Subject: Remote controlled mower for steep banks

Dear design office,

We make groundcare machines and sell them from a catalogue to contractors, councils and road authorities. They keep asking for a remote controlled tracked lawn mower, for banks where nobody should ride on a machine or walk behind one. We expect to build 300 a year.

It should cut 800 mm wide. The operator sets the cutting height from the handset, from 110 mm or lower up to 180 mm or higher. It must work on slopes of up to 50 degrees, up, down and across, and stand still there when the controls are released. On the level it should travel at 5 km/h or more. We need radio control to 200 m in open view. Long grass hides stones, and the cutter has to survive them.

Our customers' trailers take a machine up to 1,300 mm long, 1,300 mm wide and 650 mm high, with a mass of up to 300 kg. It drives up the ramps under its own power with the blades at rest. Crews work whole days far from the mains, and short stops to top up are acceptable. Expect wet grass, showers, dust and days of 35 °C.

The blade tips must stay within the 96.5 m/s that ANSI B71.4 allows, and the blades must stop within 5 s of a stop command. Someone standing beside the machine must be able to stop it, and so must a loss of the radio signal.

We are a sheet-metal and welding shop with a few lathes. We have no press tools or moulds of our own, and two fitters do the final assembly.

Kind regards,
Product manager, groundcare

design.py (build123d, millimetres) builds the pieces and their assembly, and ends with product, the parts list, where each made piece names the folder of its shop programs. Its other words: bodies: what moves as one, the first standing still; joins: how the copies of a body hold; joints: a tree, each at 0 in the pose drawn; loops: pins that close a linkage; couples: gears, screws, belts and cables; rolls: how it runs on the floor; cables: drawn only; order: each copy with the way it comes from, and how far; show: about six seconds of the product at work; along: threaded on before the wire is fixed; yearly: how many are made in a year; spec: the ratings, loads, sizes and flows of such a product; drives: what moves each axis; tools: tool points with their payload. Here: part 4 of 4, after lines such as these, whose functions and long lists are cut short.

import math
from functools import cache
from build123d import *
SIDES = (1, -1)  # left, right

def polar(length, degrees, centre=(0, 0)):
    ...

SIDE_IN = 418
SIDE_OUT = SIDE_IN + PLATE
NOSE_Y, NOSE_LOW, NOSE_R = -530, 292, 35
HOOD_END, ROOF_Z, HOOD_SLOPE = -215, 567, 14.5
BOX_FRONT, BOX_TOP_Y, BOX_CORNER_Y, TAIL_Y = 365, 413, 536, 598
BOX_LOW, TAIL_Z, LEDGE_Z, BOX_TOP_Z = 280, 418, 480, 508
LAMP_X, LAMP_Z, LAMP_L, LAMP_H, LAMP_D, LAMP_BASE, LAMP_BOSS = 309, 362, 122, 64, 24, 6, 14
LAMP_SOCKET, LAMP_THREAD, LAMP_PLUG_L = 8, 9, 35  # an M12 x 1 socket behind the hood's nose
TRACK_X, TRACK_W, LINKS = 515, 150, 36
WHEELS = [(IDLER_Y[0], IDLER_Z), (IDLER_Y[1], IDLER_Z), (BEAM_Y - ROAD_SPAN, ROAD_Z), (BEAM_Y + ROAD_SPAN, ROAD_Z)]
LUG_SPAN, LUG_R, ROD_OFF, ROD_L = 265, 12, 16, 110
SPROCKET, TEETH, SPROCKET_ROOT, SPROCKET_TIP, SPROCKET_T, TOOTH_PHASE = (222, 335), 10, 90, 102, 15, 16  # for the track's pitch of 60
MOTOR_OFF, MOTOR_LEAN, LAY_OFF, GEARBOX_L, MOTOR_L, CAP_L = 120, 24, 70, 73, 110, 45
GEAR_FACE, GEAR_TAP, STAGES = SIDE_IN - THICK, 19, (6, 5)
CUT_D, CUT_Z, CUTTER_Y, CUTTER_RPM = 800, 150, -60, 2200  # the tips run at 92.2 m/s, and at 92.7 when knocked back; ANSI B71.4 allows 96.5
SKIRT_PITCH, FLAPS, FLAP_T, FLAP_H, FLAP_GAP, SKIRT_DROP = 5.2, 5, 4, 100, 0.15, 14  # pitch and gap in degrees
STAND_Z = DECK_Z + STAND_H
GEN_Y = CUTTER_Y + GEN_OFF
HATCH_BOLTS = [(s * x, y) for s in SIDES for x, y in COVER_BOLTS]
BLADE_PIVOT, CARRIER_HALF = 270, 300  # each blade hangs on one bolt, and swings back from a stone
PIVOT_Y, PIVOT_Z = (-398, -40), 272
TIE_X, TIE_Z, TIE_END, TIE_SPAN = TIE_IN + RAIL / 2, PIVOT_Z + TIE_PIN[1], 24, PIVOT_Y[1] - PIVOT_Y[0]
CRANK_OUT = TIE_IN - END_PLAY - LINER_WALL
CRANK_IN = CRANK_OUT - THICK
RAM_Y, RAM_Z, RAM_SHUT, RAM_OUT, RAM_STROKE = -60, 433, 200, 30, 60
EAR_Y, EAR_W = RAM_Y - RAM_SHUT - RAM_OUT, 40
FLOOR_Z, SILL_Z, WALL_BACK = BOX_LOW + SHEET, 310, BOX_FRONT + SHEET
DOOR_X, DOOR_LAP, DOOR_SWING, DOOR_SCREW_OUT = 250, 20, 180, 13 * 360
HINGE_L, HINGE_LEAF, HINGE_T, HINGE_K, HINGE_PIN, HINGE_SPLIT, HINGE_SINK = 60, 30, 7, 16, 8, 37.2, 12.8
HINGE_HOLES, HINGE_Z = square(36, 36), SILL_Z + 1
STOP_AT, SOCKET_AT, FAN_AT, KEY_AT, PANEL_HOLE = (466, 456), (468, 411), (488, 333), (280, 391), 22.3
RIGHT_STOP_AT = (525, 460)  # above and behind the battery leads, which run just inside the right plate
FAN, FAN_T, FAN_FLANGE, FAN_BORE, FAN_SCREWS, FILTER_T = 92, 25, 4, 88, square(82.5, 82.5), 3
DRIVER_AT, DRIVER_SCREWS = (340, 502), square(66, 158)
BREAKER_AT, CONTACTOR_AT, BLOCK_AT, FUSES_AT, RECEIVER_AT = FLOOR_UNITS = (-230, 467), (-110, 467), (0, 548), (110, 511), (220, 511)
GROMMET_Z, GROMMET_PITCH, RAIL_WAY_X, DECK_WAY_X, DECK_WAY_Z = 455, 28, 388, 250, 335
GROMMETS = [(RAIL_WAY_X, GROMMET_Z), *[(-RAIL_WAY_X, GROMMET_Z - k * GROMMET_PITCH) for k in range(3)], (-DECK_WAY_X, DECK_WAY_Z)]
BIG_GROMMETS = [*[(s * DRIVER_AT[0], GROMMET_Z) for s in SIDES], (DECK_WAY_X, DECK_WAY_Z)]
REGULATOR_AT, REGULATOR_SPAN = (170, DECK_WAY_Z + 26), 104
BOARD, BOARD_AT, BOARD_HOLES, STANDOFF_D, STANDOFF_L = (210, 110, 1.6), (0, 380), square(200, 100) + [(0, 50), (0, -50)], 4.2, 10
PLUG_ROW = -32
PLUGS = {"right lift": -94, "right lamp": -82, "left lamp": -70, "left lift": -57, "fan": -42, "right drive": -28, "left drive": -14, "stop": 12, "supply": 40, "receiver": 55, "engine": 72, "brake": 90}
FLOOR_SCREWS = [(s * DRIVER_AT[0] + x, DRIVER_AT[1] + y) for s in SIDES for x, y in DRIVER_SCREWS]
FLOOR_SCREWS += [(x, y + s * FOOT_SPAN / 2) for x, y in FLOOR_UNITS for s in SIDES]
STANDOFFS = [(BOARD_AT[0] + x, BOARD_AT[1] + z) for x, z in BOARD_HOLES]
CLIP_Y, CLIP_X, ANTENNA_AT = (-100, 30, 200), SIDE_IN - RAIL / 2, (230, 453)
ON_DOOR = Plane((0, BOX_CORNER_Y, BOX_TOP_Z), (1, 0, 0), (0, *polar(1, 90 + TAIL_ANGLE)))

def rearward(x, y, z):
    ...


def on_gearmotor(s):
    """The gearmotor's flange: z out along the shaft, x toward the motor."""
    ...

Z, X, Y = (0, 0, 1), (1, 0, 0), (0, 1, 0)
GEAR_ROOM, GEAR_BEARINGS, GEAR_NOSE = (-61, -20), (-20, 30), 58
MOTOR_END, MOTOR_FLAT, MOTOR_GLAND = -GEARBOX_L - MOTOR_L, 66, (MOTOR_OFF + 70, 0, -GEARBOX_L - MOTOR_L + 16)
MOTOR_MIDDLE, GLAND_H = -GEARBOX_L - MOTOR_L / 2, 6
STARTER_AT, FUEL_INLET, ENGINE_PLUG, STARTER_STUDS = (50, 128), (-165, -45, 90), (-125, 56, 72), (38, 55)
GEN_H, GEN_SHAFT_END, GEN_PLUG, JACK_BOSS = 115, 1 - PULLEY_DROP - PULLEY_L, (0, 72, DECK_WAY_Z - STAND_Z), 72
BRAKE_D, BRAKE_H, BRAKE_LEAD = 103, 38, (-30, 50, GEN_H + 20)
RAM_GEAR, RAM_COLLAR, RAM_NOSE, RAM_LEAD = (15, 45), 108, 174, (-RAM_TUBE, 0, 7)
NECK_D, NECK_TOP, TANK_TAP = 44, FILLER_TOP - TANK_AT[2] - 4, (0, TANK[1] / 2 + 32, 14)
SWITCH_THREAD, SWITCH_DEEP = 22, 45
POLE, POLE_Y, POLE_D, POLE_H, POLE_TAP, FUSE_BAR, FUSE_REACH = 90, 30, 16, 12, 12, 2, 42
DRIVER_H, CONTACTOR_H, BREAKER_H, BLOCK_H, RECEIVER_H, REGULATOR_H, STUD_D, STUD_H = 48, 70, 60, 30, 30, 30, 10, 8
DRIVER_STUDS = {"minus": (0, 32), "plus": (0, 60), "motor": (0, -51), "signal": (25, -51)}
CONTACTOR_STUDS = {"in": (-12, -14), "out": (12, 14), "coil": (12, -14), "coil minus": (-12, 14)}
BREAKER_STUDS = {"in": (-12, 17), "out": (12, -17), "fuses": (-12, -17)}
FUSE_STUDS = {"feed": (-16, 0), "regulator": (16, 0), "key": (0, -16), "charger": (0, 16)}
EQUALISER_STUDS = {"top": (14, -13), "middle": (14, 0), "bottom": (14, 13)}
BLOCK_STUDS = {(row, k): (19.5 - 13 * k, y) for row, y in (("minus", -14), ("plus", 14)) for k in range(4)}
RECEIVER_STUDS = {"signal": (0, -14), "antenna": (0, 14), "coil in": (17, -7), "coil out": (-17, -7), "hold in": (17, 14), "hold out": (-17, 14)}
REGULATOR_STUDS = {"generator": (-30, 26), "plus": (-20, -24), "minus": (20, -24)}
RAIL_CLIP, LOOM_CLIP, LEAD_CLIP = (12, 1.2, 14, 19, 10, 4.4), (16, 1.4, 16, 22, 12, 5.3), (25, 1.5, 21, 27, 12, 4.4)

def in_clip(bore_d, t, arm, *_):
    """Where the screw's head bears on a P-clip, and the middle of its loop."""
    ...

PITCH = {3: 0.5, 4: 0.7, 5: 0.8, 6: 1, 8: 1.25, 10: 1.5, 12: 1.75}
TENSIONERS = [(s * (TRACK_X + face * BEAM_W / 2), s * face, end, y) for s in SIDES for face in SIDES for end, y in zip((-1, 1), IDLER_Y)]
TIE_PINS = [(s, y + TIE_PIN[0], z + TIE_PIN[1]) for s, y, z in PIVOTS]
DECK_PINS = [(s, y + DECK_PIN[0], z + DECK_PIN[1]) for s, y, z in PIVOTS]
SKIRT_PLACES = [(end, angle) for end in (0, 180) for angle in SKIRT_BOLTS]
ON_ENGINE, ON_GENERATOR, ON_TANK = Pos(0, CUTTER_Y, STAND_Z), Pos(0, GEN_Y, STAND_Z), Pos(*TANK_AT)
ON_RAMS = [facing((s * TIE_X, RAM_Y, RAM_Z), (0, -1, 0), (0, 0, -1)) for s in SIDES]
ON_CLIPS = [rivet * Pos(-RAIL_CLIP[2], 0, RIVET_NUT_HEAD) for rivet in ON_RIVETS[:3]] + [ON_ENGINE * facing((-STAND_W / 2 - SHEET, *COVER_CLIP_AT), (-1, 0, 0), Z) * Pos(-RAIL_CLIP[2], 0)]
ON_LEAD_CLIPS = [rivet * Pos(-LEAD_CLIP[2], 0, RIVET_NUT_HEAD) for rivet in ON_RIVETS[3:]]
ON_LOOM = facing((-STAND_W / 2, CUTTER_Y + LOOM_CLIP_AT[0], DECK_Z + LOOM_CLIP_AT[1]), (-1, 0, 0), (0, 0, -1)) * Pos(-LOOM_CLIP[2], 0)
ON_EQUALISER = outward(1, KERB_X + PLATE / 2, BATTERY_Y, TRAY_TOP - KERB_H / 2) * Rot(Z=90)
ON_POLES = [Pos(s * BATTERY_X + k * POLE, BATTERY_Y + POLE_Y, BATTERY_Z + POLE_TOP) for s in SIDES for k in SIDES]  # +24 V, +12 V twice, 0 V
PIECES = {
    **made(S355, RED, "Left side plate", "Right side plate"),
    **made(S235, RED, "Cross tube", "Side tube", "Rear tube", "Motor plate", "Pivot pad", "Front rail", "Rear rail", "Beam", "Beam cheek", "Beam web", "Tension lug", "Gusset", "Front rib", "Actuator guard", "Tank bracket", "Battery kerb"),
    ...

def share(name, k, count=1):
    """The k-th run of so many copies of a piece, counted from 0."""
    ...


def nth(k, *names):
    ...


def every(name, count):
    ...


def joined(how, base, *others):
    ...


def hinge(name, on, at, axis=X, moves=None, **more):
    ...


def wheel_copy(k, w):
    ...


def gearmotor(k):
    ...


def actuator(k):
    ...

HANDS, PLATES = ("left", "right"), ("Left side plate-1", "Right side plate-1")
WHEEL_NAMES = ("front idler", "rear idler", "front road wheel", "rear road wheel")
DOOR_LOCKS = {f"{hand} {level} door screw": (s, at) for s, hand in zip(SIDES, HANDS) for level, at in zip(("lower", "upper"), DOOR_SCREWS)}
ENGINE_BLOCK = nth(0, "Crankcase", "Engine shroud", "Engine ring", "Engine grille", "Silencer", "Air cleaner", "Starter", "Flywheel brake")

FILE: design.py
BODIES = {
    "frame": [],
    "front crank": ["Crank-1", "Crank-3", "Crank tube-1", *share("Crank bush", 0, 3), *share("Crank bush", 2, 3)],
    "deck": [*nth(0, "Deck top", "Engine stand", "Generator case", "Generator brake", "Generator cover", "Belt", "Loom clip", "Loom screw", "Loom nut"), *ENGINE_BLOCK,
             *nth(0, "Jack lug", "Jack rod", "Jack nut", "Cover clip nut"), "Cable clip-4", "Clip screw-7", *every("Belt cover", 2), *every("Generator nut", 4), *every("Brake bolt", 3),
             *every("Deck rim", 2), *every("Deck side", 2), *every("Deck lug", 4), *every("Skirt flap", 2 * FLAPS), *every("Skirt bolt", 6 * FLAPS), *every("Skirt nut", 6 * FLAPS),
             *every("Hatch bolt", len(HATCH_BOLTS)), *every("Hatch nut", len(HATCH_BOLTS)), *every("Stand end", 2), *every("Stand bolt", 6), *every("Stand nut", 6), *every("Engine bolt", 4), *every("Generator bolt", 4),
             *every("Cover bolt", 4), *every("Cover nut", 4), *share("Pin sleeve", 1, 4), *every("Lug bolt", 4), *every("Lug nut", 4)],
    "cutter": [*nth(0, "Crankshaft", "Engine key", "Engine pulley", "Blade hub", "Blade carrier", "Cutter washer", "Cutter bolt"), *every("Blade bolt", 2), *every("Blade nut", 2), *every("Hub bolt", 4)],
    "first blade": ["Blade-1"],
    "second blade": ["Blade-2"],
    "generator": nth(0, "Generator rotor", "Generator key", "Generator pulley", "Pulley washer", "Pulley bolt"),
    "door": ["Box door-1", "Door pull-1", *every("Door nut", 4), *every("Hinge moving leaf", 2), *share("Hinge screw", 1, 4), *share("Hinge nut", 1, 4)],
    **{name: nth(k, "Door screw") for k, name in enumerate(DOOR_LOCKS)},
}
JOINS = [  # all welds are MIG fillets; the battery tray and its kerbs are welded from outside
    *joined("weld", "Deck top-1", *every("Deck rim", 2), *every("Deck side", 2), *every("Deck lug", 4)),
    *joined("weld", "Engine stand-1", *every("Stand end", 2), "Jack lug-1"),
    *joined("weld", "Crank tube-1", "Crank-1", "Crank-3"),
    *joined("weld", PLATES[0], "Actuator guard-1"),
    *joined("weld", PLATES[1], "Tank bracket-1"),
    *joined("weld", "Box floor-1", "Cross tube-2"),
    *joined("weld", "Battery tray-1", "Cross tube-1", *every("Battery kerb", 2)),
    *joined("press", "Hood-1", *every("Hood nut", 10), *every("Lamp nut", 8)),  # clinch nuts and standoffs hold by sheet that flows into an undercut, which is left off
    *joined("press", "Box wall-1", *every("Wall nut", 4), *every("Standoff", len(STANDOFFS)), *every("Lid nut", 4), *every("Foot nut", 2)),
    *joined("press", "Box top-1", *every("Top nut", 2)),
    *joined("press", "Box door-1", *every("Door nut", 4), *share("Hinge nut", 1, 4)),
    *joined("press", "Box floor-1", *every("Floor nut", len(FLOOR_SCREWS)), *share("Hinge nut", 0, 4)),
    *joined("press", "Battery tray-1", *every("Strap nut", 4)),
    *joined("press", "Deck top-1", *every("Hatch nut", len(HATCH_BOLTS))),
    *joined("press", "Engine stand-1", *every("Cover nut", 4), "Loom nut-1"),
    *joined("press", "Generator cover-1", "Cover clip nut-1"),
    *joined("snap", "Box door-1", "Door pull-1"),
    *joined("glue", "Hood-1", *every("Lamp pad", 2)),
    *joined("glue", "Box top-1", "Door seal-1", *every("Top seal", 2)),
    *joined("glue", "Box wall-1", *every("Wall seal", 2)),
    *[[*nth(k, "Strap pad", "Battery strap"), "glue"] for k in range(2)],
    *[[*nth(k, "Pole boot", "Pole bolt"), "press"] for k in range(4)],
    *[join for k in range(4) for join in joined("press", f"Crank-{k + 1}", *share("Crank bush", k, 3))],
    *[[*nth(k, "Tension rod", "Tension angle"), "weld"] for k in range(8)],
]
JOINTS = [
    hinge("front crank", "frame", (0, PIVOT_Y[0], PIVOT_Z)),
    hinge("deck", "front crank", (0, *DECK_PINS[0][1:])),
    hinge("cutter", "deck", (0, CUTTER_Y, STAND_Z), (0, 0, -1)),
    *[hinge(name, "cutter", (s * BLADE_PIVOT, CUTTER_Y, CUT_Z), (0, 0, -1), holds_by="load") for s, name in zip(SIDES, ("first blade", "second blade"))],  # their spin holds them out
    hinge("generator", "deck", (0, GEN_Y, STAND_Z), (0, 0, -1)),
    hinge("door", "frame", (0, TAIL_Y + HINGE_K / 2, HINGE_Z), (-1, 0, 0), range=[0, DOOR_SWING], after={name: DOOR_SCREW_OUT for name in DOOR_LOCKS},
          holds_by=["Hinge fixed leaf-1", "Hinge moving leaf-1"]),
    *[{"name": name, "type": "screw", "on": "door", "moves": name, "at": [s * SIDE_OUT, *at], "axis": [s, 0, 0], "pitch": PITCH[5], "range": [0, DOOR_SCREW_OUT], "comes_out": True}
      for name, (s, at) in DOOR_LOCKS.items()],
]
COUPLES = [{"follows": "generator", "drive": "cutter", "between": ["Generator pulley-1", "Engine pulley-1"], "belt": "Belt-1"}]
# The generator's brake, 9.7 N m at the cutter, the flywheel brake and the engine's drag stop the blades in 2.0 s.
LOOPS, DRIVES = [], [{"joint": "cutter", "by": ["Crankcase-1", "Crankshaft-1"], "rated": 30, "peak": 30, "speed": CUTTER_RPM * 6, "brake": True}]

for k, (s, hand) in enumerate(zip(SIDES, HANDS)):
    BODIES |= {
        f"{hand} sprocket": nth(k, "Sprocket", "Sprocket hub", "Sprocket key", "Sprocket washer", "Sprocket bolt", "Output shaft"),
        f"{hand} lay gear": nth(k, "Lay gear"),
        f"{hand} rotor": nth(k, "Motor rotor"),
        f"{hand} rear crank": [f"Crank-{2 * k + 2}", *share("Crank bush", 2 * k + 1, 3)],
        f"{hand} tie bar": [*nth(k, "Tie bar", "Eye sleeve", "Eye bolt", "Eye nut"), *[c for name in ("Tie ear", "Tie spacer", "Pin sleeve", "Tie bolt", "Tie nut") for c in share(name, k, 2)]],
        f"{hand} actuator": actuator(k),
        f"{hand} ram": nth(k, "Actuator rod"),
    }
    JOINS += [
        *joined("weld", PLATES[k], *every("Cross tube", 2), "Box floor-1", *nth(k, "Side tube", "Rear tube", "Motor plate", "Front rail", "Rear rail", "Beam", "Front rib"), *share("Gusset", k, 3), *share("Pivot pad", k, 3)),
        [f"Side tube-{k + 1}", "Cross tube-1", "weld"],
        [f"Rear tube-{k + 1}", "Cross tube-2", "weld"],
        *[[tube, cap, "weld"] for tube, cap in zip(nth(k, "Side tube", "Rear tube"), share("Tube cap", k, 2))],
        *joined("weld", f"Motor plate-{k + 1}", *nth(k, "Side tube", "Rear tube"), *share("Tube cap", k, 2)),
        *joined("crimp", f"Front rail-{k + 1}", *share("Clip nut", k, len(CLIP_Y))),
        *joined("weld", f"Beam-{k + 1}", *nth(k, "Beam cheek", "Beam web", "Front rib"), *share("Gusset", k, 3), *share("Tension lug", 2 * k, 2)),
        *joined("weld", f"Beam cheek-{k + 1}", f"Beam web-{k + 1}", *share("Tension lug", 2 * k + 1, 2)),
        *joined("weld", f"Tie bar-{k + 1}", *share("Tie ear", k, 2)),
        [*nth(k, "Front rail", "Rear rail"), "weld"],
        [*nth(k, "Sprocket", "Sprocket hub"), "weld"],
    ]
    JOINTS += [
        hinge(f"{hand} sprocket", "frame", (s * TRACK_X, *SPROCKET)),
        hinge(f"{hand} lay gear", "frame", (on_gearmotor(s) * Pos(LAY_OFF, 0, GEAR_ROOM[1])).position),
        hinge(f"{hand} rotor", "frame", (on_gearmotor(s) * Pos(MOTOR_OFF, 0, -GEARBOX_L)).position),
        hinge(f"{hand} rear crank", "frame", (s * CRANK_OUT, PIVOT_Y[1], PIVOT_Z)),
        hinge(f"{hand} tie bar", "front crank", (s * CRANK_OUT, *TIE_PINS[0][1:])),
        hinge(f"{hand} actuator", "frame", (s * TIE_X, RAM_Y, RAM_Z)),
        {"name": f"{hand} lift", "type": "slide", "on": f"{hand} actuator", "moves": f"{hand} ram", "at": [s * TIE_X, EAR_Y, RAM_Z], "axis": [0, -1, 0], "range": [-RAM_OUT, RAM_STROKE - RAM_OUT]},
    ]
    LOOPS += [
        {"between": [f"{hand} ram", f"{hand} tie bar"], "at": [s * TIE_X, EAR_Y, RAM_Z], "axis": X},
        {"between": [f"{hand} tie bar", f"{hand} rear crank"], "at": [s * CRANK_OUT, *TIE_PINS[1][1:]], "axis": X},
        {"between": ["deck", f"{hand} rear crank"], "at": [s * CRANK_IN, *DECK_PINS[1][1:]], "axis": X},
    ]
    COUPLES += [
        {"follows": f"{hand} lay gear", "drive": f"{hand} sprocket", "ratio": -STAGES[0], "between": nth(k, "Lay gear", "Output shaft"), "unit": True},
        {"follows": f"{hand} rotor", "drive": f"{hand} lay gear", "ratio": -STAGES[1], "between": nth(k, "Motor rotor", "Lay gear"), "unit": True},
    ]
    DRIVES += [
        {"joint": f"{hand} sprocket", "by": nth(k, "Motor stator", "Motor rotor"), "rated": 106, "peak": 145, "speed": 1000, "brake": True},  # at 93% through the gears
        {"joint": f"{hand} lift", "by": nth(k, "Actuator housing", "Actuator rod"), "rated": 1500, "peak": 1800, "speed": 6, "brake": True},  # it holds by a self-locking screw
    ]
    for w, name in enumerate(WHEEL_NAMES):
        BODIES[f"{hand} {name}"] = [wheel_copy(k, w), *share("Bearing outer ring", 4 * k + w, 2)]
        JOINS += joined("press", wheel_copy(k, w), *share("Bearing outer ring", 4 * k + w, 2))
        JOINTS.append(hinge(f"{hand} {name}", "frame", (s * TRACK_X, *WHEELS[w])))
        COUPLES.append({"follows": f"{hand} {name}", "drive": f"{hand} sprocket", "between": [wheel_copy(k, w), f"Sprocket-{k + 1}"], "belt": f"Track-{k + 1}"})


# ---------------------------------------------------------------- order of assembly
# Every screw that has no lock nut goes in with medium thread locker, except the door screws and the pole bolts.
# The bend reliefs and open corners of the box's wall and top are closed with seam sealer, which is left off

ABOVE, BELOW, AHEAD, BEHIND, LEFT, RIGHT = (0, 0, 1), (0, 0, -1), (0, -1, 0), (0, 1, 0), (1, 0, 0), (-1, 0, 0)
OUTSIDE, INSIDE = (LEFT, RIGHT), (RIGHT, LEFT)


def put(names, way=None, travel=30):
    step = {"put": [names] if isinstance(names, str) else names}
    return step | {"from": list(way), "travel": travel} if way else step


def group(name, steps, way, travel):
    """Built aside, then brought in."""
    return [{"group": name, "steps": steps}, put(f"@{name}", way, travel)]


def both_sides(ways, travel, name, count=1):
    return [put(share(name, k, count), ways[k], travel) for k in range(2)]


def beam_steps(k):
    steps = [put(f"Beam-{k + 1}"), put(f"Beam web-{k + 1}", BELOW, 80), put(f"Beam cheek-{k + 1}", BELOW, 80)]  # the cheek is jigged 0.5 wider, and the axle bolts draw it in
    steps += [put(share("Tension lug", 2 * k, 2), OUTSIDE[k]), put(share("Tension lug", 2 * k + 1, 2), INSIDE[k])]
    return group(f"{HANDS[k]} beam", steps, OUTSIDE[k], 60) + [put(share("Gusset", k, 3) + nth(k, "Front rib"), OUTSIDE[k], 150)]


def wheel_steps(k, w):
    steps = [put(wheel_copy(k, w))]
    for face, way in enumerate(OUTSIDE):
        seat = 8 * k + 2 * w + face
        steps += [put(nth(seat, "Bearing outer ring", "Bearing inner ring"), way), put(nth(seat, "Axle bush"), way)]
    return group(f"{HANDS[k]} {WHEEL_NAMES[w]}", steps, BELOW, 130)


def tensioner_steps(n):
    away, back = (0, TENSIONERS[n][2], 0), (0, -TENSIONERS[n][2], 0)
    steps = [put(nth(n, "Tension angle")), put(nth(n, "Tension rod"), back), put(nth(2 * n, "Tension nut"), back, ROD_L)]
    return group(f"tensioner {n + 1}", steps, away, 180) + [put(nth(2 * n + 1, "Tension nut"), back, 50)]


def drive_steps(k):
    sprocket = [put(nth(k, "Sprocket hub")), put(nth(k, "Sprocket"), OUTSIDE[k], 40)]
    return [{"put": gearmotor(k), "path": [[-135 * SIDES[k], 0, 0], [0, 0, 400]]}, put(share("Gearbox bolt", k, 4), OUTSIDE[k], 40), put(nth(k, "Sprocket key"), (0, *polar(1, 90 + MOTOR_LEAN))),
            *group(f"{HANDS[k]} sprocket", sprocket, OUTSIDE[k], 120), put(nth(k, "Sprocket washer"), OUTSIDE[k]), put(nth(k, "Sprocket bolt"), OUTSIDE[k], 45)]


def bush_steps(n):
    bushes = share("Crank bush", n, 3)
    return [put(bushes[:2], OUTSIDE[n // 2]), put(bushes[2], INSIDE[n // 2])]


def crank_steps(k):
    out, inner = OUTSIDE[k], INSIDE[k]
    return [*group(f"{HANDS[k]} rear crank", [put(f"Crank-{2 * k + 2}"), *bush_steps(2 * k + 1)], out, 70), put(share("Pin sleeve", k + 2, 2), out), put(share("Lug bolt", k, 2), out, 45),
            put(share("Lug nut", k, 2), inner), put(share("Pin sleeve", k, 2), inner), put(share("Pivot post", k, 2), out)]


def lift_steps(k):
    out, inner = OUTSIDE[k], INSIDE[k]
    ram = [put(actuator(k) + nth(k, "Actuator rod")), put(nth(k, "Eye sleeve"), out), put(nth(k, "Actuator post"), out)]
    bar = [put(nth(k, "Tie bar")), put(nth(2 * k, "Tie ear"), out), put(nth(2 * k + 1, "Tie ear"), inner), put(nth(2 * k, "Tie spacer"), AHEAD, 40), put(nth(2 * k + 1, "Tie spacer"), BEHIND, 40),
           *group(f"{HANDS[k]} actuator", ram, ABOVE, 80), put(nth(k, "Eye bolt"), out, 55), put(nth(k, "Eye nut"), inner)]
    return [*group(f"{HANDS[k]} lift", bar, AHEAD, 560), put(nth(2 * k, "Post washer"), out, 20), put(nth(2 * k + 1, "Post washer"), inner, 8), put(nth(k, "Post bolt"), out, 80), put(nth(k, "Post nut"), inner, 15)]


def tie_steps(k):
    front, rear, out, inner = 2 * k, 2 * k + 1, OUTSIDE[k], INSIDE[k]
    return [put(nth(front, "Tie bolt"), out, 80), put(nth(front, "Tie nut"), inner), put(nth(rear, "Tie bolt"), inner, 60), put(nth(rear, "Tie nut"), out, 14)]


def side_steps(k):
    return [put(PLATES[k]), put(nth(k, "Side tube", "Rear tube", "Front rail"), INSIDE[k]), put(nth(2 * k, "Tube cap"), BEHIND), put(nth(2 * k + 1, "Tube cap"), AHEAD),
            put(share("Pivot pad", k, 3) + nth(k, "Motor plate"), INSIDE[k], 50), put(nth(k, "Rear rail"), BEHIND), put(("Actuator guard-1", "Tank bracket-1")[k], INSIDE[k])]


FLOOR_STEPS = [put("Box floor-1"), put(every("Floor nut", len(FLOOR_SCREWS)), BELOW), put(share("Hinge nut", 0, 4), AHEAD)]
TRAY_STEPS = [put("Battery tray-1"), put(every("Strap nut", 4), BELOW), *both_sides(OUTSIDE, 30, "Battery kerb")]
FRAME_STEPS = [
    *side_steps(0), put(every("Cross tube", 2), RIGHT, 60), *group("floor", FLOOR_STEPS, ABOVE, 30), *group("right side", side_steps(1), RIGHT, 200), *beam_steps(0), *beam_steps(1),
    *group("tray", TRAY_STEPS, BEHIND, 60), put(every("Clip nut", 6), BELOW, 20),
    *[{"put": every(name, 3), "path": [[0, 0, -10], [-70 * s, 0, 0], [0, 0, 100]]} for name, s in zip(("Cable clip", "Lead clip"), SIDES)],
    put(every("Clip screw", 6), BELOW, 20),
]
WALL_STEPS = [
    put("Box wall-1"), *both_sides(INSIDE, 10, "Wall nut", 2), put(every("Standoff", len(STANDOFFS)) + every("Foot nut", 2), AHEAD), put(share("Lid nut", 0, 2), BELOW, 8), put(share("Lid nut", 1, 2), BEHIND),
    *both_sides(OUTSIDE, 10, "Wall seal"), put(every("Grommet", len(GROMMETS)) + every("Conduit grommet", len(BIG_GROMMETS)), AHEAD),
    put(["Control board-1", "Regulator-1"], BEHIND, 60), put(every("Board screw", len(STANDOFFS)) + every("Foot screw", 2), BEHIND),
]
POWER_STEPS = [
    put("Engine stand-1"), *both_sides(INSIDE, 10, "Cover nut", 2), put("Loom nut-1", LEFT, 10), put(every("Stand end", 2), BELOW, 50), put("Jack lug-1", ABOVE), put("Loom clip-1", RIGHT, 50), put("Loom screw-1", RIGHT),
    put([*ENGINE_BLOCK, "Crankshaft-1"], ABOVE, 100), put(nth(0, "Generator case", "Generator rotor", "Generator brake"), ABOVE, 160), put(every("Brake bolt", 3), ABOVE, 60),
    put(every("Engine bolt", 4) + every("Generator bolt", 4), BELOW, 40),
    put(["Engine key-1", "Generator key-1"], LEFT, 10), put(["Engine pulley-1", "Generator pulley-1"], BELOW, 90), put("Pulley washer-1", BELOW), put("Pulley bolt-1", BELOW),
    {"put": ["Belt-1"], "in_place": "wound"},  # an endless belt, laid over the pulleys with the generator slid forward
    put("Jack rod-1", BEHIND, 70), put("Jack nut-1", BEHIND, 40), put(every("Generator nut", 4), ABOVE),  # the jack nut draws the belt taut; then the generator is clamped from above
    *group("generator cover", [put("Generator cover-1"), put("Cover clip nut-1", LEFT), put("Cable clip-4", RIGHT), put("Clip screw-7", RIGHT)], ABOVE, 220), *both_sides(OUTSIDE, 30, "Cover bolt", 2),
]
# The blades are paired by weight, and the built cutter is balanced on a mandrel to grade G16 by dressing the carrier's ends.
CUTTER_STEPS = [put("Blade carrier-1"), put("Blade hub-1", ABOVE), put(every("Blade", 2), BELOW), put(every("Hub bolt", 4) + every("Blade bolt", 2), BELOW, 40), put(every("Blade nut", 2), ABOVE)]
DECK_STEPS = [
    put("Deck top-1"), put(every("Hatch nut", len(HATCH_BOLTS)), ABOVE), put(every("Deck rim", 2), BELOW), put(every("Deck side", 2), BELOW, 80), put(every("Deck lug", 4), ABOVE),
    put(share("Skirt flap", 0, FLAPS), AHEAD), put(share("Skirt flap", 1, FLAPS), BEHIND),
    *[put(nth(n, name), (*polar(way, end + angle - 90), 0), 20) for n, (end, angle) in enumerate(SKIRT_PLACES) for name, way in (("Skirt bolt", 1), ("Skirt nut", -1))],
    *group("power unit", POWER_STEPS, ABOVE, 120), put(every("Stand bolt", 6), BELOW), put(every("Stand nut", 6), ABOVE, 18),
    *[{"put": nth(k, "Belt cover"), "path": [[0, 0, -10], [40 * s, 0, 0], [0, 0, -90]]} for k, s in enumerate(SIDES)], put(every("Hatch bolt", len(HATCH_BOLTS)), BELOW),
    *group("cutter", CUTTER_STEPS, BELOW, 100), put("Cutter washer-1", BELOW), put("Cutter bolt-1", BELOW, 50),
    *group("front crank", [put("Crank tube-1"), put("Crank-1", LEFT), put("Crank-3", RIGHT), *bush_steps(0), *bush_steps(2)], AHEAD, 350),
    *crank_steps(0), *crank_steps(1),
]
TOP_STEPS = [put("Box top-1"), *both_sides(INSIDE, 10, "Top nut"), *both_sides(OUTSIDE, 10, "Top seal"), put("Door seal-1", ON_DOOR.z_dir), put("Antenna-1", ABOVE), put("Antenna nut-1", BELOW)]
DOOR_STEPS = [
    put("Box door-1"), *both_sides(INSIDE, 10, "Door nut", 2), put(share("Hinge nut", 1, 4), AHEAD), put("Door pull-1", ON_DOOR.z_dir),
    *[put(nth(k, "Hinge fixed leaf", "Hinge moving leaf"), BEHIND) for k in range(2)], put(share("Hinge screw", 1, 4), BEHIND),
]
HOOD_STEPS = [
    put("Hood-1"), *both_sides(INSIDE, 10, "Hood nut", 5), put(every("Lamp nut", 8), BEHIND), put(every("Lamp pad", 2), AHEAD), *[put(nth(k, "Lamp body", "Lamp lens"), AHEAD) for k in range(2)],
    put(every("Lamp guard", 2), AHEAD, 40), put(every("Lamp screw", 8), AHEAD),
]
ORDER = [
    *FRAME_STEPS,
    put(["Fan frame-1", "Fan rotor-1"], RIGHT, 60), *both_sides(OUTSIDE, 15, "Fan filter"), put(every("Fan screw", 4), LEFT, 50), put(every("Filter screw", 4), RIGHT), *both_sides(INSIDE, 15, "Fan nut", 4),
    {"put": every("Motor controller", 2), "path": [[0, 0, 30], [0, 10, 0], [0, 0, 250]]},
    put(nth(0, "Contactor", "Breaker", "Distribution block", "Fuse block", "Receiver"), ABOVE, 250), put(every("Floor screw", len(FLOOR_SCREWS)), ABOVE, 250),
    {"group": "wall", "steps": WALL_STEPS}, {"put": ["@wall"], "path": [[0, 0, 3], [0, 47, 0], [0, 0, 300]]}, *both_sides(OUTSIDE, 30, "Wall screw", 2),
    *drive_steps(0), *drive_steps(1),
    *[step for k in range(2) for w in range(4) for step in wheel_steps(k, w)],
    *[step for n in range(8) for step in tensioner_steps(n)],
    *[put(share("Axle washer", n, 2), way, 15) for n, way in enumerate((LEFT, RIGHT, RIGHT, LEFT))], *both_sides(OUTSIDE, 130, "Axle bolt", 4), *both_sides(INSIDE, 30, "Axle nut", 4),
    *lift_steps(0), *lift_steps(1), put(nth(0, "Fuel tank", "Filler cap", "Fuel pickup"), LEFT, 130), put(every("Tank bolt", 4), BELOW),
    *group("deck", DECK_STEPS, BELOW, 450),
    *both_sides(OUTSIDE, 15, "Pivot cap", 2), *both_sides(OUTSIDE, 95, "Pivot screw", 2), *both_sides(INSIDE, 20, "Pivot washer", 2), *both_sides(INSIDE, 20, "Pivot nut", 2),
    *tie_steps(0), *tie_steps(1),
    put(nth(0, "Stop body", "Stop head", "Stop lock"), LEFT, 60), put("Charging socket-1", LEFT, 60), put(every("Panel nut", 2), RIGHT, 50),
    put(nth(1, "Stop body", "Stop head", "Stop lock"), RIGHT, 60), put("Panel nut-4", LEFT, 50),
    put("Equaliser-1", LEFT, 50), put(every("Equaliser screw", 2), LEFT), put(every("Battery", 2), ABOVE, 320),
    *[step for k, hand in enumerate(HANDS) for step in group(f"{hand} strap", [put(nth(k, "Battery strap")), put(nth(k, "Strap pad"), BELOW, 90)], ABOVE, 230)], put(every("Strap bolt", 4), ABOVE),
    put(["Main fuse-1", "Starter fuse-1"], ABOVE), put(every("Pole bolt", 4), ABOVE), put(every("Pole boot", 4), ABOVE),
    *group("box top", TOP_STEPS, ABOVE, 60), put(share("Lid screw", 0, 2), ABOVE), put(share("Lid screw", 1, 2), AHEAD), *both_sides(OUTSIDE, 30, "Top screw"),
    put(nth(0, "Key switch", "Key switch head", "Keys"), ABOVE, 80), put("Panel nut-3", BELOW, 50),
    *group("door", DOOR_STEPS, BEHIND, 80), put(share("Hinge screw", 0, 4), BEHIND), *both_sides(OUTSIDE, 30, "Door screw", 2),
    {"put": ["Track-1"], "in_place": "wound"}, {"put": ["Track-2"], "in_place": "wound"},  # endless, and levered on with the idlers slid in
    *group("hood", HOOD_STEPS, AHEAD, 350), *both_sides(OUTSIDE, 30, "Hood screw", 5),
    *[{"put": nth(k, "Lamp plug"), "path": [[0, 40, 0], [0, 0, 45], [200 * s, 0, 0]]} for k, s in enumerate(SIDES)],  # by hand, through the side windows
]


# ---------------------------------------------------------------- cables

def run(body, r, *corners):
    """A cable's points on one body: straight from corner to corner, and round each at this radius."""
    corners = [Vector(*c) for c in corners]
    ways = [(b - a).normalized() for a, b in zip(corners, corners[1:])]
    points = [(corners[0], ways[0])]
    for corner, a, b in zip(corners[1:], ways, ways[1:]):
        lead = r * math.tan(math.radians(a.get_angle(b) / 2))
        points += [(corner - a * lead, a), (corner + b * lead, b)]
    points.append((corners[-1], ways[-1]))
    return [[body, list(at), list(way)] for k, (at, way) in enumerate(points) if k == 0 or (at - points[k - 1][0]).length > 1]


def cable(d, colour, *runs):
    return {"d": d, "finish": f"{colour} plastic", "through": [point for part in runs for point in part]}


def lead(d, colour, *corners):
    return cable(d, colour, run("frame", 3.5 * d, *corners))


def arch(d, colour, start, end, z):
    """A lead from one upright terminal to another, over this height."""
    return lead(d, colour, start, (start.X, start.Y, z), (end.X, end.Y, z), end)


def terminals(place, places, height):
    return {name: (place * Pos(*p, height + STUD_H)).position for name, p in places.items()}


def side_of(stud, way):
    """Where a ring lug leaves a stud sideways."""
    return stud + Vector(*way) * (STUD_D / 2) - Vector(0, 0, STUD_H / 2)


def to_board(name, start, z=0):
    """The last corners of a lead that comes along a lane under the box's top to a plug of the board."""
    plug = PLUG[name] + Vector(0, 0, z)
    return (start[0], start[1], LANE_Z), (plug.X, start[1], LANE_Z), (plug.X, start[1], plug.Z), plug


def starter_lead(shift, start, z):
    """From a battery, in a free loop to the deck, and through the clip on the stand to the starter's solenoid."""
    stud, y = (ON_ENGINE * Pos(LOOM.X + shift, *STARTER_STUDS)).position, LOOP_Y - shift
    return cable(7, "black", run("frame", 24, *start, (start[-1].X, y, z), (LOOP_X, y, z)),
                 run("deck", 24, (LOOP_X, y, LOOM.Z), (stud.X, y, LOOM.Z), (stud.X, stud.Y, LOOM.Z), stud))


def equaliser_lead(name, colour, pole, y, z):
    """Up the batteries' end, and along them so far from the pole."""
    stud, lane = EQUALISER[name], pole + Vector(0, y, z)
    up = Vector(stud.X + 15, stud.Y, lane.Z)
    turn = [(up.X, lane.Y, lane.Z), lane] if y > 0 else [lane, pole + Vector(0, y, 0)]
    return lead(3, colour, stud, stud + Vector(15, 0, 0), up, *turn, pole)


def in_rail_clips(clips, size, x, z, beyond=35):
    """A lead's way under a rail, so far from the middle of the clips."""
    at = (clips[0] * in_clip(*size)[1]).position + Vector(x, 0, z)
    return (at.X, HOOD_END - 45, at.Z), (at.X, CLIP_Y[-1] + beyond, at.Z)


def through_wall(grommet_at, x, y):
    """Down to a grommet, and through it as far as y."""
    return (grommet_at[0] + x, BOX_FRONT - 30, grommet_at[1]), (grommet_at[0] + x, y, grommet_at[1])


LANE_Z, LOOP_X, LOOP_Y = 492, -230, -315
LOOM, COVER_CLIP = (ON_LOOM * in_clip(*LOOM_CLIP)[1]).position, (ON_CLIPS[-1] * in_clip(*RAIL_CLIP)[1]).position
DRIVER = [terminals(Pos(s * DRIVER_AT[0], DRIVER_AT[1], FLOOR_Z), DRIVER_STUDS, DRIVER_H) for s in SIDES]
CONTACTOR = terminals(Pos(*CONTACTOR_AT, FLOOR_Z), CONTACTOR_STUDS, CONTACTOR_H)
BREAKER = terminals(Pos(*BREAKER_AT, FLOOR_Z), BREAKER_STUDS, BREAKER_H)
BLOCK = terminals(Pos(*BLOCK_AT, FLOOR_Z), BLOCK_STUDS, BLOCK_H)
FUSES = terminals(Pos(*FUSES_AT, FLOOR_Z), FUSE_STUDS, BLOCK_H)
RECEIVER = terminals(Pos(*RECEIVER_AT, FLOOR_Z), RECEIVER_STUDS, RECEIVER_H)
REGULATOR = terminals(rearward(REGULATOR_AT[0], WALL_BACK, REGULATOR_AT[1]), REGULATOR_STUDS, REGULATOR_H)
EQUALISER = terminals(ON_EQUALISER, EQUALISER_STUDS, BLOCK_H)
PLUG = {name: Vector(BOARD_AT[0] + x, BOX_FRONT + STANDOFF_L + BOARD[2], BOARD_AT[1] - PLUG_ROW) for name, x in PLUGS.items()}
POLES = [pole.position - Vector(0, 0, POLE_H / 2) for pole in ON_POLES]
MAIN_FUSE, STARTER_FUSE = [pole.position + Vector(0, -FUSE_REACH, 8) for pole in ON_POLES[::2]]
LUG_X, LUG_Y = Vector(POLE_D / 2, 0, 0), Vector(0, POLE_D / 2, 0)
KEY_TAGS, KEY_HOLD_TAGS = [[Vector(KEY_AT[0] + x, KEY_AT[1] + y, LEDGE_Z - SWITCH_DEEP) for x in (-4, 4)] for y in (-3, 3)]
STOP_TAGS, HOLD_TAGS, SOCKET_TAGS = [[Vector(SIDE_OUT - SWITCH_DEEP, at[0] + y, at[1] + z) for y in (-4, 4)] for at, z in ((STOP_AT, -4), (STOP_AT, 4), (SOCKET_AT, 0))]
RIGHT_STOP_TAGS, RIGHT_HOLD_TAGS = [[Vector(SWITCH_DEEP - SIDE_OUT, RIGHT_STOP_AT[0] + y, RIGHT_STOP_AT[1] + z) for y in (-4, 4)] for z in (-4, 4)]
FAN_LEAD, ANTENNA_END = Vector(SIDE_IN - FAN_FLANGE / 2, FAN_AT[0] - 40, FAN_AT[1] + FAN / 2), Vector(*ANTENNA_AT, BOX_TOP_Z - 10)
ENGINE_SOCKET, GEN_SOCKET, BRAKE_SOCKET = [(unit_at * Pos(at)).position for unit_at, at in ((ON_ENGINE, ENGINE_PLUG), (ON_GENERATOR, GEN_PLUG), (ON_GENERATOR, BRAKE_LEAD))]
FUEL_FROM, FUEL_TO = (ON_TANK * Pos(TANK_TAP)).position, (ON_ENGINE * Pos(FUEL_INLET)).position
PLUS_WAY, MINUS_WAY = [in_rail_clips(ON_LEAD_CLIPS, LEAD_CLIP, x, 2) for x in (-5.6, 5.6)]
LAMP_WAYS, LIFT_WAYS = [[in_rail_clips(ON_CLIPS, RAIL_CLIP, 2.7 * s, 0), in_rail_clips(ON_LEAD_CLIPS, LEAD_CLIP, -2.7 * s, -7.6, 25)] for s in SIDES]
BEND_Y = BOX_FRONT - 40  # the deck's leads run across between the generator and the wall, and so follow the lift
LOOM_SAG = (BEND_Y - 25, DECK_WAY_Z - 45)  # the bottom of the loop in which the engine's loom hangs free from its clip to its grommet

# Rails
#   24 V battery, 175 A: two 12 V batteries in series, kept level by the equaliser, through a 200 A fuse on the pole and 35 mm2 leads to the breaker.
#     The generator's regulator (28 V, 54 A, fuse 80 A) and the charging socket (8 A, fuse 10 A) feed it by the fuse block.
#   24 V switched, 114 A rated and 170 A peak: from the main contactor to the distribution block, and by a 15 A fuse to the board's supply plug.
#     The first contacts of the key switch, both stop buttons and the receiver's relay lie in series with the contactor's coil (fuse 5 A).
#     The receiver takes its 24 V from this line, ahead of its relay, and its 0 V from the receiver plug.
#   24 V hold, 4.5 A (fuse 7.5 A on the board): out of the board's stop plug, through their second contacts and back. It feeds the processor, every relay's coil,
#     the blade and flywheel brakes and both controllers' key inputs with their brakes. So even while the motors generate downhill, any one of them stops the drives,
#     closes all four brakes and earths the ignition.
#   12 V, 90 A while cranking: the right battery, by a 150 A fuse on its pole, to the starter. 5 V, 0.5 A: the board's converter, for its processor and tilt sensor.
# Loads
#   Track motors, 57 A rated and 80 A peak each: a motor controller each, on 16 mm2 leads. One conduit carries three phases of 10 mm2, Hall sensors and brake (controller's output).
#   Controllers' key, speed, direction and enable: the board's drive plugs. Receiver: the receiver plug, and a coaxial lead to the antenna. Generator: three phases of 10 mm2 to the regulator.
#   Actuators, 3 A each: the board's up and down relays, the lift plugs. Lamps, 0.4 A each: a relay, the lamp plugs. Fan, 0.2 A: the fan plug.
#   Starter solenoid and ignition cut-out: the board's start and run relays, the engine plug. Blade brake, 1 A: a relay that works with the run relay, the brake plug. Flywheel brake, 1 A: the same relay, by the engine plug and the engine's harness.
#   Tilt sensor, on the board: the steeper the slope, the softer the drives start and stop; past 50 degrees the run relay drops, as it does when the radio fails.
#   The board's plugs differ in series or number of ways wherever their pin-outs differ: lifts 2, stop 3, supply 4, engine 5 (VH); lamps and fan 2, receiver 3, brake 4, drives 6 (XH).
# Leads end in ring lugs or plugs, and the fuel hose has a spring clip at each end; these are left off
CABLES = [
    lead(11, "black", POLES[1] - LUG_X, POLES[2] + LUG_X),
    lead(11, "black", MAIN_FUSE, MAIN_FUSE - Vector(0, 40, 0), (PLUS_WAY[0][0], MAIN_FUSE.Y - 40, MAIN_FUSE.Z), *PLUS_WAY, *through_wall(GROMMETS[1], -2, BREAKER["in"].Y), (BREAKER["in"].X, BREAKER["in"].Y, GROMMETS[1][1]), BREAKER["in"]),
    lead(11, "black", POLES[3] - LUG_X, (MINUS_WAY[0][0] + 25, POLES[3].Y, POLES[3].Z), *MINUS_WAY, *through_wall(GROMMETS[2], 2, BLOCK["minus", 2].Y), (BLOCK["minus", 2].X, BLOCK["minus", 2].Y, GROMMETS[2][1]), BLOCK["minus", 2]),
    arch(11, "red", BREAKER["out"], CONTACTOR["in"], 400),
    arch(11, "red", CONTACTOR["out"], BLOCK["plus", 2], 400),
    *[arch(8, colour, BLOCK[row, 3 * k], DRIVER[k][row], 370) for k in range(2) for row, colour in (("plus", "red"), ("minus", "black"))],
    *[lead(4, colour, BLOCK[row, 1], (BLOCK[row, 1].X, BLOCK[row, 1].Y, PLUG["supply"].Z + z), PLUG["supply"] + Vector(0, y, z), PLUG["supply"] + Vector(0, 0, z))
      for row, colour, y, z in (("plus", "red", 120, 2.2), ("minus", "black", 110, -2.2))],
    # charging
    arch(8, "red", BREAKER["fuses"], FUSES["feed"], 440),
    lead(6, "red", REGULATOR["plus"], REGULATOR["plus"] + Vector(0, 35, 0), (FUSES["regulator"].X, FUSES["regulator"].Y, REGULATOR["plus"].Z), FUSES["regulator"]),
    lead(6, "black", REGULATOR["minus"], REGULATOR["minus"] + Vector(0, 70, 0), side_of(DRIVER[0]["minus"], AHEAD) + Vector(0, -30, 51), side_of(DRIVER[0]["minus"], AHEAD) - Vector(0, 30, -4), side_of(DRIVER[0]["minus"], AHEAD) + Vector(0, 0, 4)),
    lead(3, "red", SOCKET_TAGS[0], SOCKET_TAGS[0] - Vector(14, 0, 0), SOCKET_TAGS[0] + Vector(-25, 42, 0), (FUSES["charger"].X, FUSES["charger"].Y, SOCKET_AT[1]), FUSES["charger"]),
    lead(3, "black", SOCKET_TAGS[1], SOCKET_TAGS[1] - Vector(11, 0, 0), side_of(DRIVER[0]["minus"], LEFT) + Vector(19, 0, 50), side_of(DRIVER[0]["minus"], LEFT) + Vector(19, 0, 0), side_of(DRIVER[0]["minus"], LEFT)),
    equaliser_lead("top", "red", POLES[0] + LUG_Y, 20, 0), equaliser_lead("middle", "grey", POLES[1] + LUG_Y, 26, 6), equaliser_lead("bottom", "black", POLES[3] - LUG_Y, -35, 35),
    # the stop circuit
    lead(3, "red", FUSES["key"], (FUSES["key"].X, FUSES["key"].Y, 405), KEY_TAGS[0] + Vector(0, 30, -30), KEY_TAGS[0] - Vector(0, 0, 30), KEY_TAGS[0]),
    *[lead(3, "red", key, key + Vector(0, 0, z), (key.X, STOP_AT[0] + 15, key.Z + z), tag + Vector(-35, 11, 0), tag - Vector(14, 0, 0), tag)
      for key, tag, z in ((KEY_TAGS[1], STOP_TAGS[1], -18), (KEY_HOLD_TAGS[1], HOLD_TAGS[1], -12))],
    lead(3, "red", KEY_HOLD_TAGS[0], KEY_HOLD_TAGS[0] - Vector(0, 0, 12), KEY_HOLD_TAGS[0] + Vector(0, 30, -12), KEY_HOLD_TAGS[0] + Vector(-30, 32, 10), PLUG["stop"] + Vector(0, 50, 33), PLUG["stop"] + Vector(0, 50, 4), PLUG["stop"] + Vector(0, 0, 4)),
    lead(3, "red", STOP_TAGS[0], STOP_TAGS[0] - Vector(18, 0, 0), STOP_TAGS[0] + Vector(-45, 12, 22), RECEIVER["coil in"] + Vector(0, 0, 154), RECEIVER["coil in"]),
    lead(3, "red", RECEIVER["coil out"], RECEIVER["coil out"] + Vector(0, 0, 154), RIGHT_STOP_TAGS[1] + Vector(45, 0, 18), RIGHT_STOP_TAGS[1] + Vector(14, 0, 0), RIGHT_STOP_TAGS[1]),
    lead(3, "red", RIGHT_STOP_TAGS[0], RIGHT_STOP_TAGS[0] + Vector(14, 0, 0), RIGHT_STOP_TAGS[0] + Vector(37, -6, 10), (CONTACTOR["coil"].X, CONTACTOR["coil"].Y, RIGHT_STOP_TAGS[0].Z + 10), CONTACTOR["coil"]),
    lead(3, "red", HOLD_TAGS[0], HOLD_TAGS[0] - Vector(12, 0, 0), (HOLD_TAGS[0].X - 12, HOLD_TAGS[0].Y, LANE_Z), RECEIVER["hold in"] + Vector(0, 0, 172), RECEIVER["hold in"]),
    lead(3, "red", RECEIVER["hold out"], RECEIVER["hold out"] + Vector(0, 0, 172), RIGHT_HOLD_TAGS[1] + Vector(50, 0, 28), RIGHT_HOLD_TAGS[1] + Vector(14, 0, 0), RIGHT_HOLD_TAGS[1]),
    lead(3, "red", RIGHT_HOLD_TAGS[0], RIGHT_HOLD_TAGS[0] + Vector(14, 0, 0), *to_board("stop", (-280, STOP_AT[0] - 4))),
    lead(3, "black", CONTACTOR["coil minus"], CONTACTOR["coil minus"] + Vector(0, 0, 14), side_of(BLOCK["minus", 3], AHEAD) + Vector(0, -16, 30), side_of(BLOCK["minus", 3], AHEAD) - Vector(0, 16, 0), side_of(BLOCK["minus", 3], AHEAD)),
    # signals and fan
    *[lead(5, "grey", DRIVER[k]["signal"], *to_board(f"{hand} drive", tuple(DRIVER[k]["signal"] + Vector(0, -12, 0)))) for k, hand in enumerate(HANDS)],
    lead(5, "grey", RECEIVER["signal"], RECEIVER["signal"] + Vector(0, 0, 100), PLUG["receiver"] + Vector(0, 70, 8), PLUG["receiver"] + Vector(0, 25, 0), PLUG["receiver"]),
    lead(3, "black", FAN_LEAD, FAN_LEAD + Vector(0, 0, 12), *to_board("fan", (FAN_LEAD.X - 6, FAN_LEAD.Y - 2))),
    lead(3, "black", ANTENNA_END, ANTENNA_END - Vector(0, 0, 35), RECEIVER["antenna"] + Vector(0, 0, 118), RECEIVER["antenna"]),
    # to the deck, each with a free length for the lift
    cable(16, "black", run("deck", 50, GEN_SOCKET, (0, BEND_Y - 8, DECK_WAY_Z), (51.5, BEND_Y - 8, DECK_WAY_Z)),
          run("frame", 50, (DECK_WAY_X - 51.5, BEND_Y - 12, DECK_WAY_Z), (DECK_WAY_X, BEND_Y - 12, DECK_WAY_Z), (DECK_WAY_X, 457, DECK_WAY_Z), REGULATOR["generator"] + Vector(0, 52, 0), REGULATOR["generator"])),
    cable(10, "black", run("deck", 35, ENGINE_SOCKET, ENGINE_SOCKET + Vector(0, 20, 0), COVER_CLIP - Vector(0, 30, 0), COVER_CLIP + Vector(0, 15, 0)),
          run("frame", 33, (50 - DECK_WAY_X, *LOOM_SAG), (-DECK_WAY_X, *LOOM_SAG), *through_wall(GROMMETS[-1], -2.5, 415), (PLUG["engine"].X, 415, DECK_WAY_Z), PLUG["engine"] + Vector(0, 38.4, 0), PLUG["engine"])),
    cable(5, "black", run("deck", 18, BRAKE_SOCKET, (BRAKE_SOCKET.X, BEND_Y, BRAKE_SOCKET.Z), (BRAKE_SOCKET.X - 20, BEND_Y, BRAKE_SOCKET.Z)),
          run("frame", 18, (25 - DECK_WAY_X, BEND_Y, DECK_WAY_Z), (5 - DECK_WAY_X, BEND_Y, DECK_WAY_Z), (5 - DECK_WAY_X, 398, DECK_WAY_Z), (PLUG["brake"].X, 398, DECK_WAY_Z), (PLUG["brake"].X, 398, PLUG["brake"].Z), PLUG["brake"])),
    starter_lead(3.6, (STARTER_FUSE, STARTER_FUSE - Vector(0, 26, 0), STARTER_FUSE + Vector(-50, -26, 0), STARTER_FUSE + Vector(-50, 60, 0)), STARTER_FUSE.Z),
    starter_lead(-3.6, (POLES[3] + LUG_Y,), POLES[3].Z),
    cable(10, "black", run("frame", 35, FUEL_FROM, FUEL_FROM + Vector(0, 90, 0), FUEL_FROM + Vector(36, 90, 0)),  # fuel hose
          run("deck", 35, FUEL_TO + Vector(-38, 40, 0), FUEL_TO - Vector(38, 0, 0), FUEL_TO)),
]
for k, (s, hand) in enumerate(zip(SIDES, HANDS)):
    gland, ram = (on_gearmotor(s) * Pos(MOTOR_GLAND) * Pos(GLAND_H, 0, 0)).position, (ON_RAMS[k] * Pos(RAM_LEAD)).position
    lamp, plug, lift_way = Vector(s * LAMP_X, NOSE_Y + LAMP_SOCKET + LAMP_PLUG_L, LAMP_Z), DRIVER[k]["motor"], LIFT_WAYS[k][1]
    inside = {}
    for name, shift, lane in (("lamp", 2.7, 0), ("lift", -2.7, 7)):
        at, end = GROMMETS[3 * k], PLUG[f"{hand} {name}"]
        way = through_wall(at, s * shift, (426 + lane, 407 - lane)[k])
        inside[name] = [*way, *(to_board(f"{hand} {name}", way[1]) if s > 0 else [(end.X, way[1][1], end.Z), end])]
    CABLES += [
        cable(18, "black", run("frame", 54, gland, gland + Vector(0, *polar(62, 90 + MOTOR_LEAN)), (s * 354, 138, 562), (plug.X, BOX_FRONT - 40, GROMMET_Z), (plug.X, plug.Y, GROMMET_Z), plug)),
        lead(5, "black", lamp, lamp + Vector(0, 25, 0), (LAMP_WAYS[k][0][0], lamp.Y + 45, 425), *LAMP_WAYS[k], *inside["lamp"]),
        cable(5, "black", run(f"{hand} actuator", 18, ram, ram + Vector(0, 20, 0)), run("frame", 17.5, (s * 383, 25, ram.Z + 10), (s * 383, 70, 490), (lift_way[0], 110, lift_way[2]), lift_way, *inside["lift"])),
    ]

product = {
    "name": "Remote controlled tracked mower, 800 mm cut",
    "yearly": 300,
    "pieces": PIECES,
    "bodies": BODIES,
    "joins": JOINS,
    "joints": JOINTS,
    "loops": LOOPS,
    "couples": COUPLES,
    "drives": DRIVES,
    "cables": CABLES,
    "order": ORDER,
    # It tips at 52.7 degrees nose up, 50.7 nose down and 61 across; with the deck right up, at 51.4, 49.2 and 60.
    "rolls": {"along": [0, -1, 0], "wheels": []},
    "tools": [{"on": "Blade carrier-1", "at": [0, CUTTER_Y, CUT_Z], "payload_kg": 0}],
    "show": [
        {"move": {"left lift": RAM_STROKE - RAM_OUT}, "seconds": 1.2},
        {"light": True, "seconds": 0.3},
        {"move": {"left lift": -RAM_OUT, "cutter": 1080}, "seconds": 1.5},
        {"move": {"roll": 900, "left sprocket": 540, "right sprocket": 540, "cutter": 3600}, "seconds": 2.5, "steady": True},
        {"move": {"left sprocket": 720, "right sprocket": 360, "cutter": 4680}, "seconds": 1, "steady": True},
    ],
    "spec": {
        "size": [1180, 1100, 580], "grams": 246000, "volts": 24, "watts": 2500,
        "loads": [{"joint": f"{hand} sprocket", "newton_metres": 105} for hand in HANDS] + [{"joint": f"{hand} lift", "newtons": 1500} for hand in HANDS] + [{"joint": "cutter", "newton_metres": 30}],
    },
}
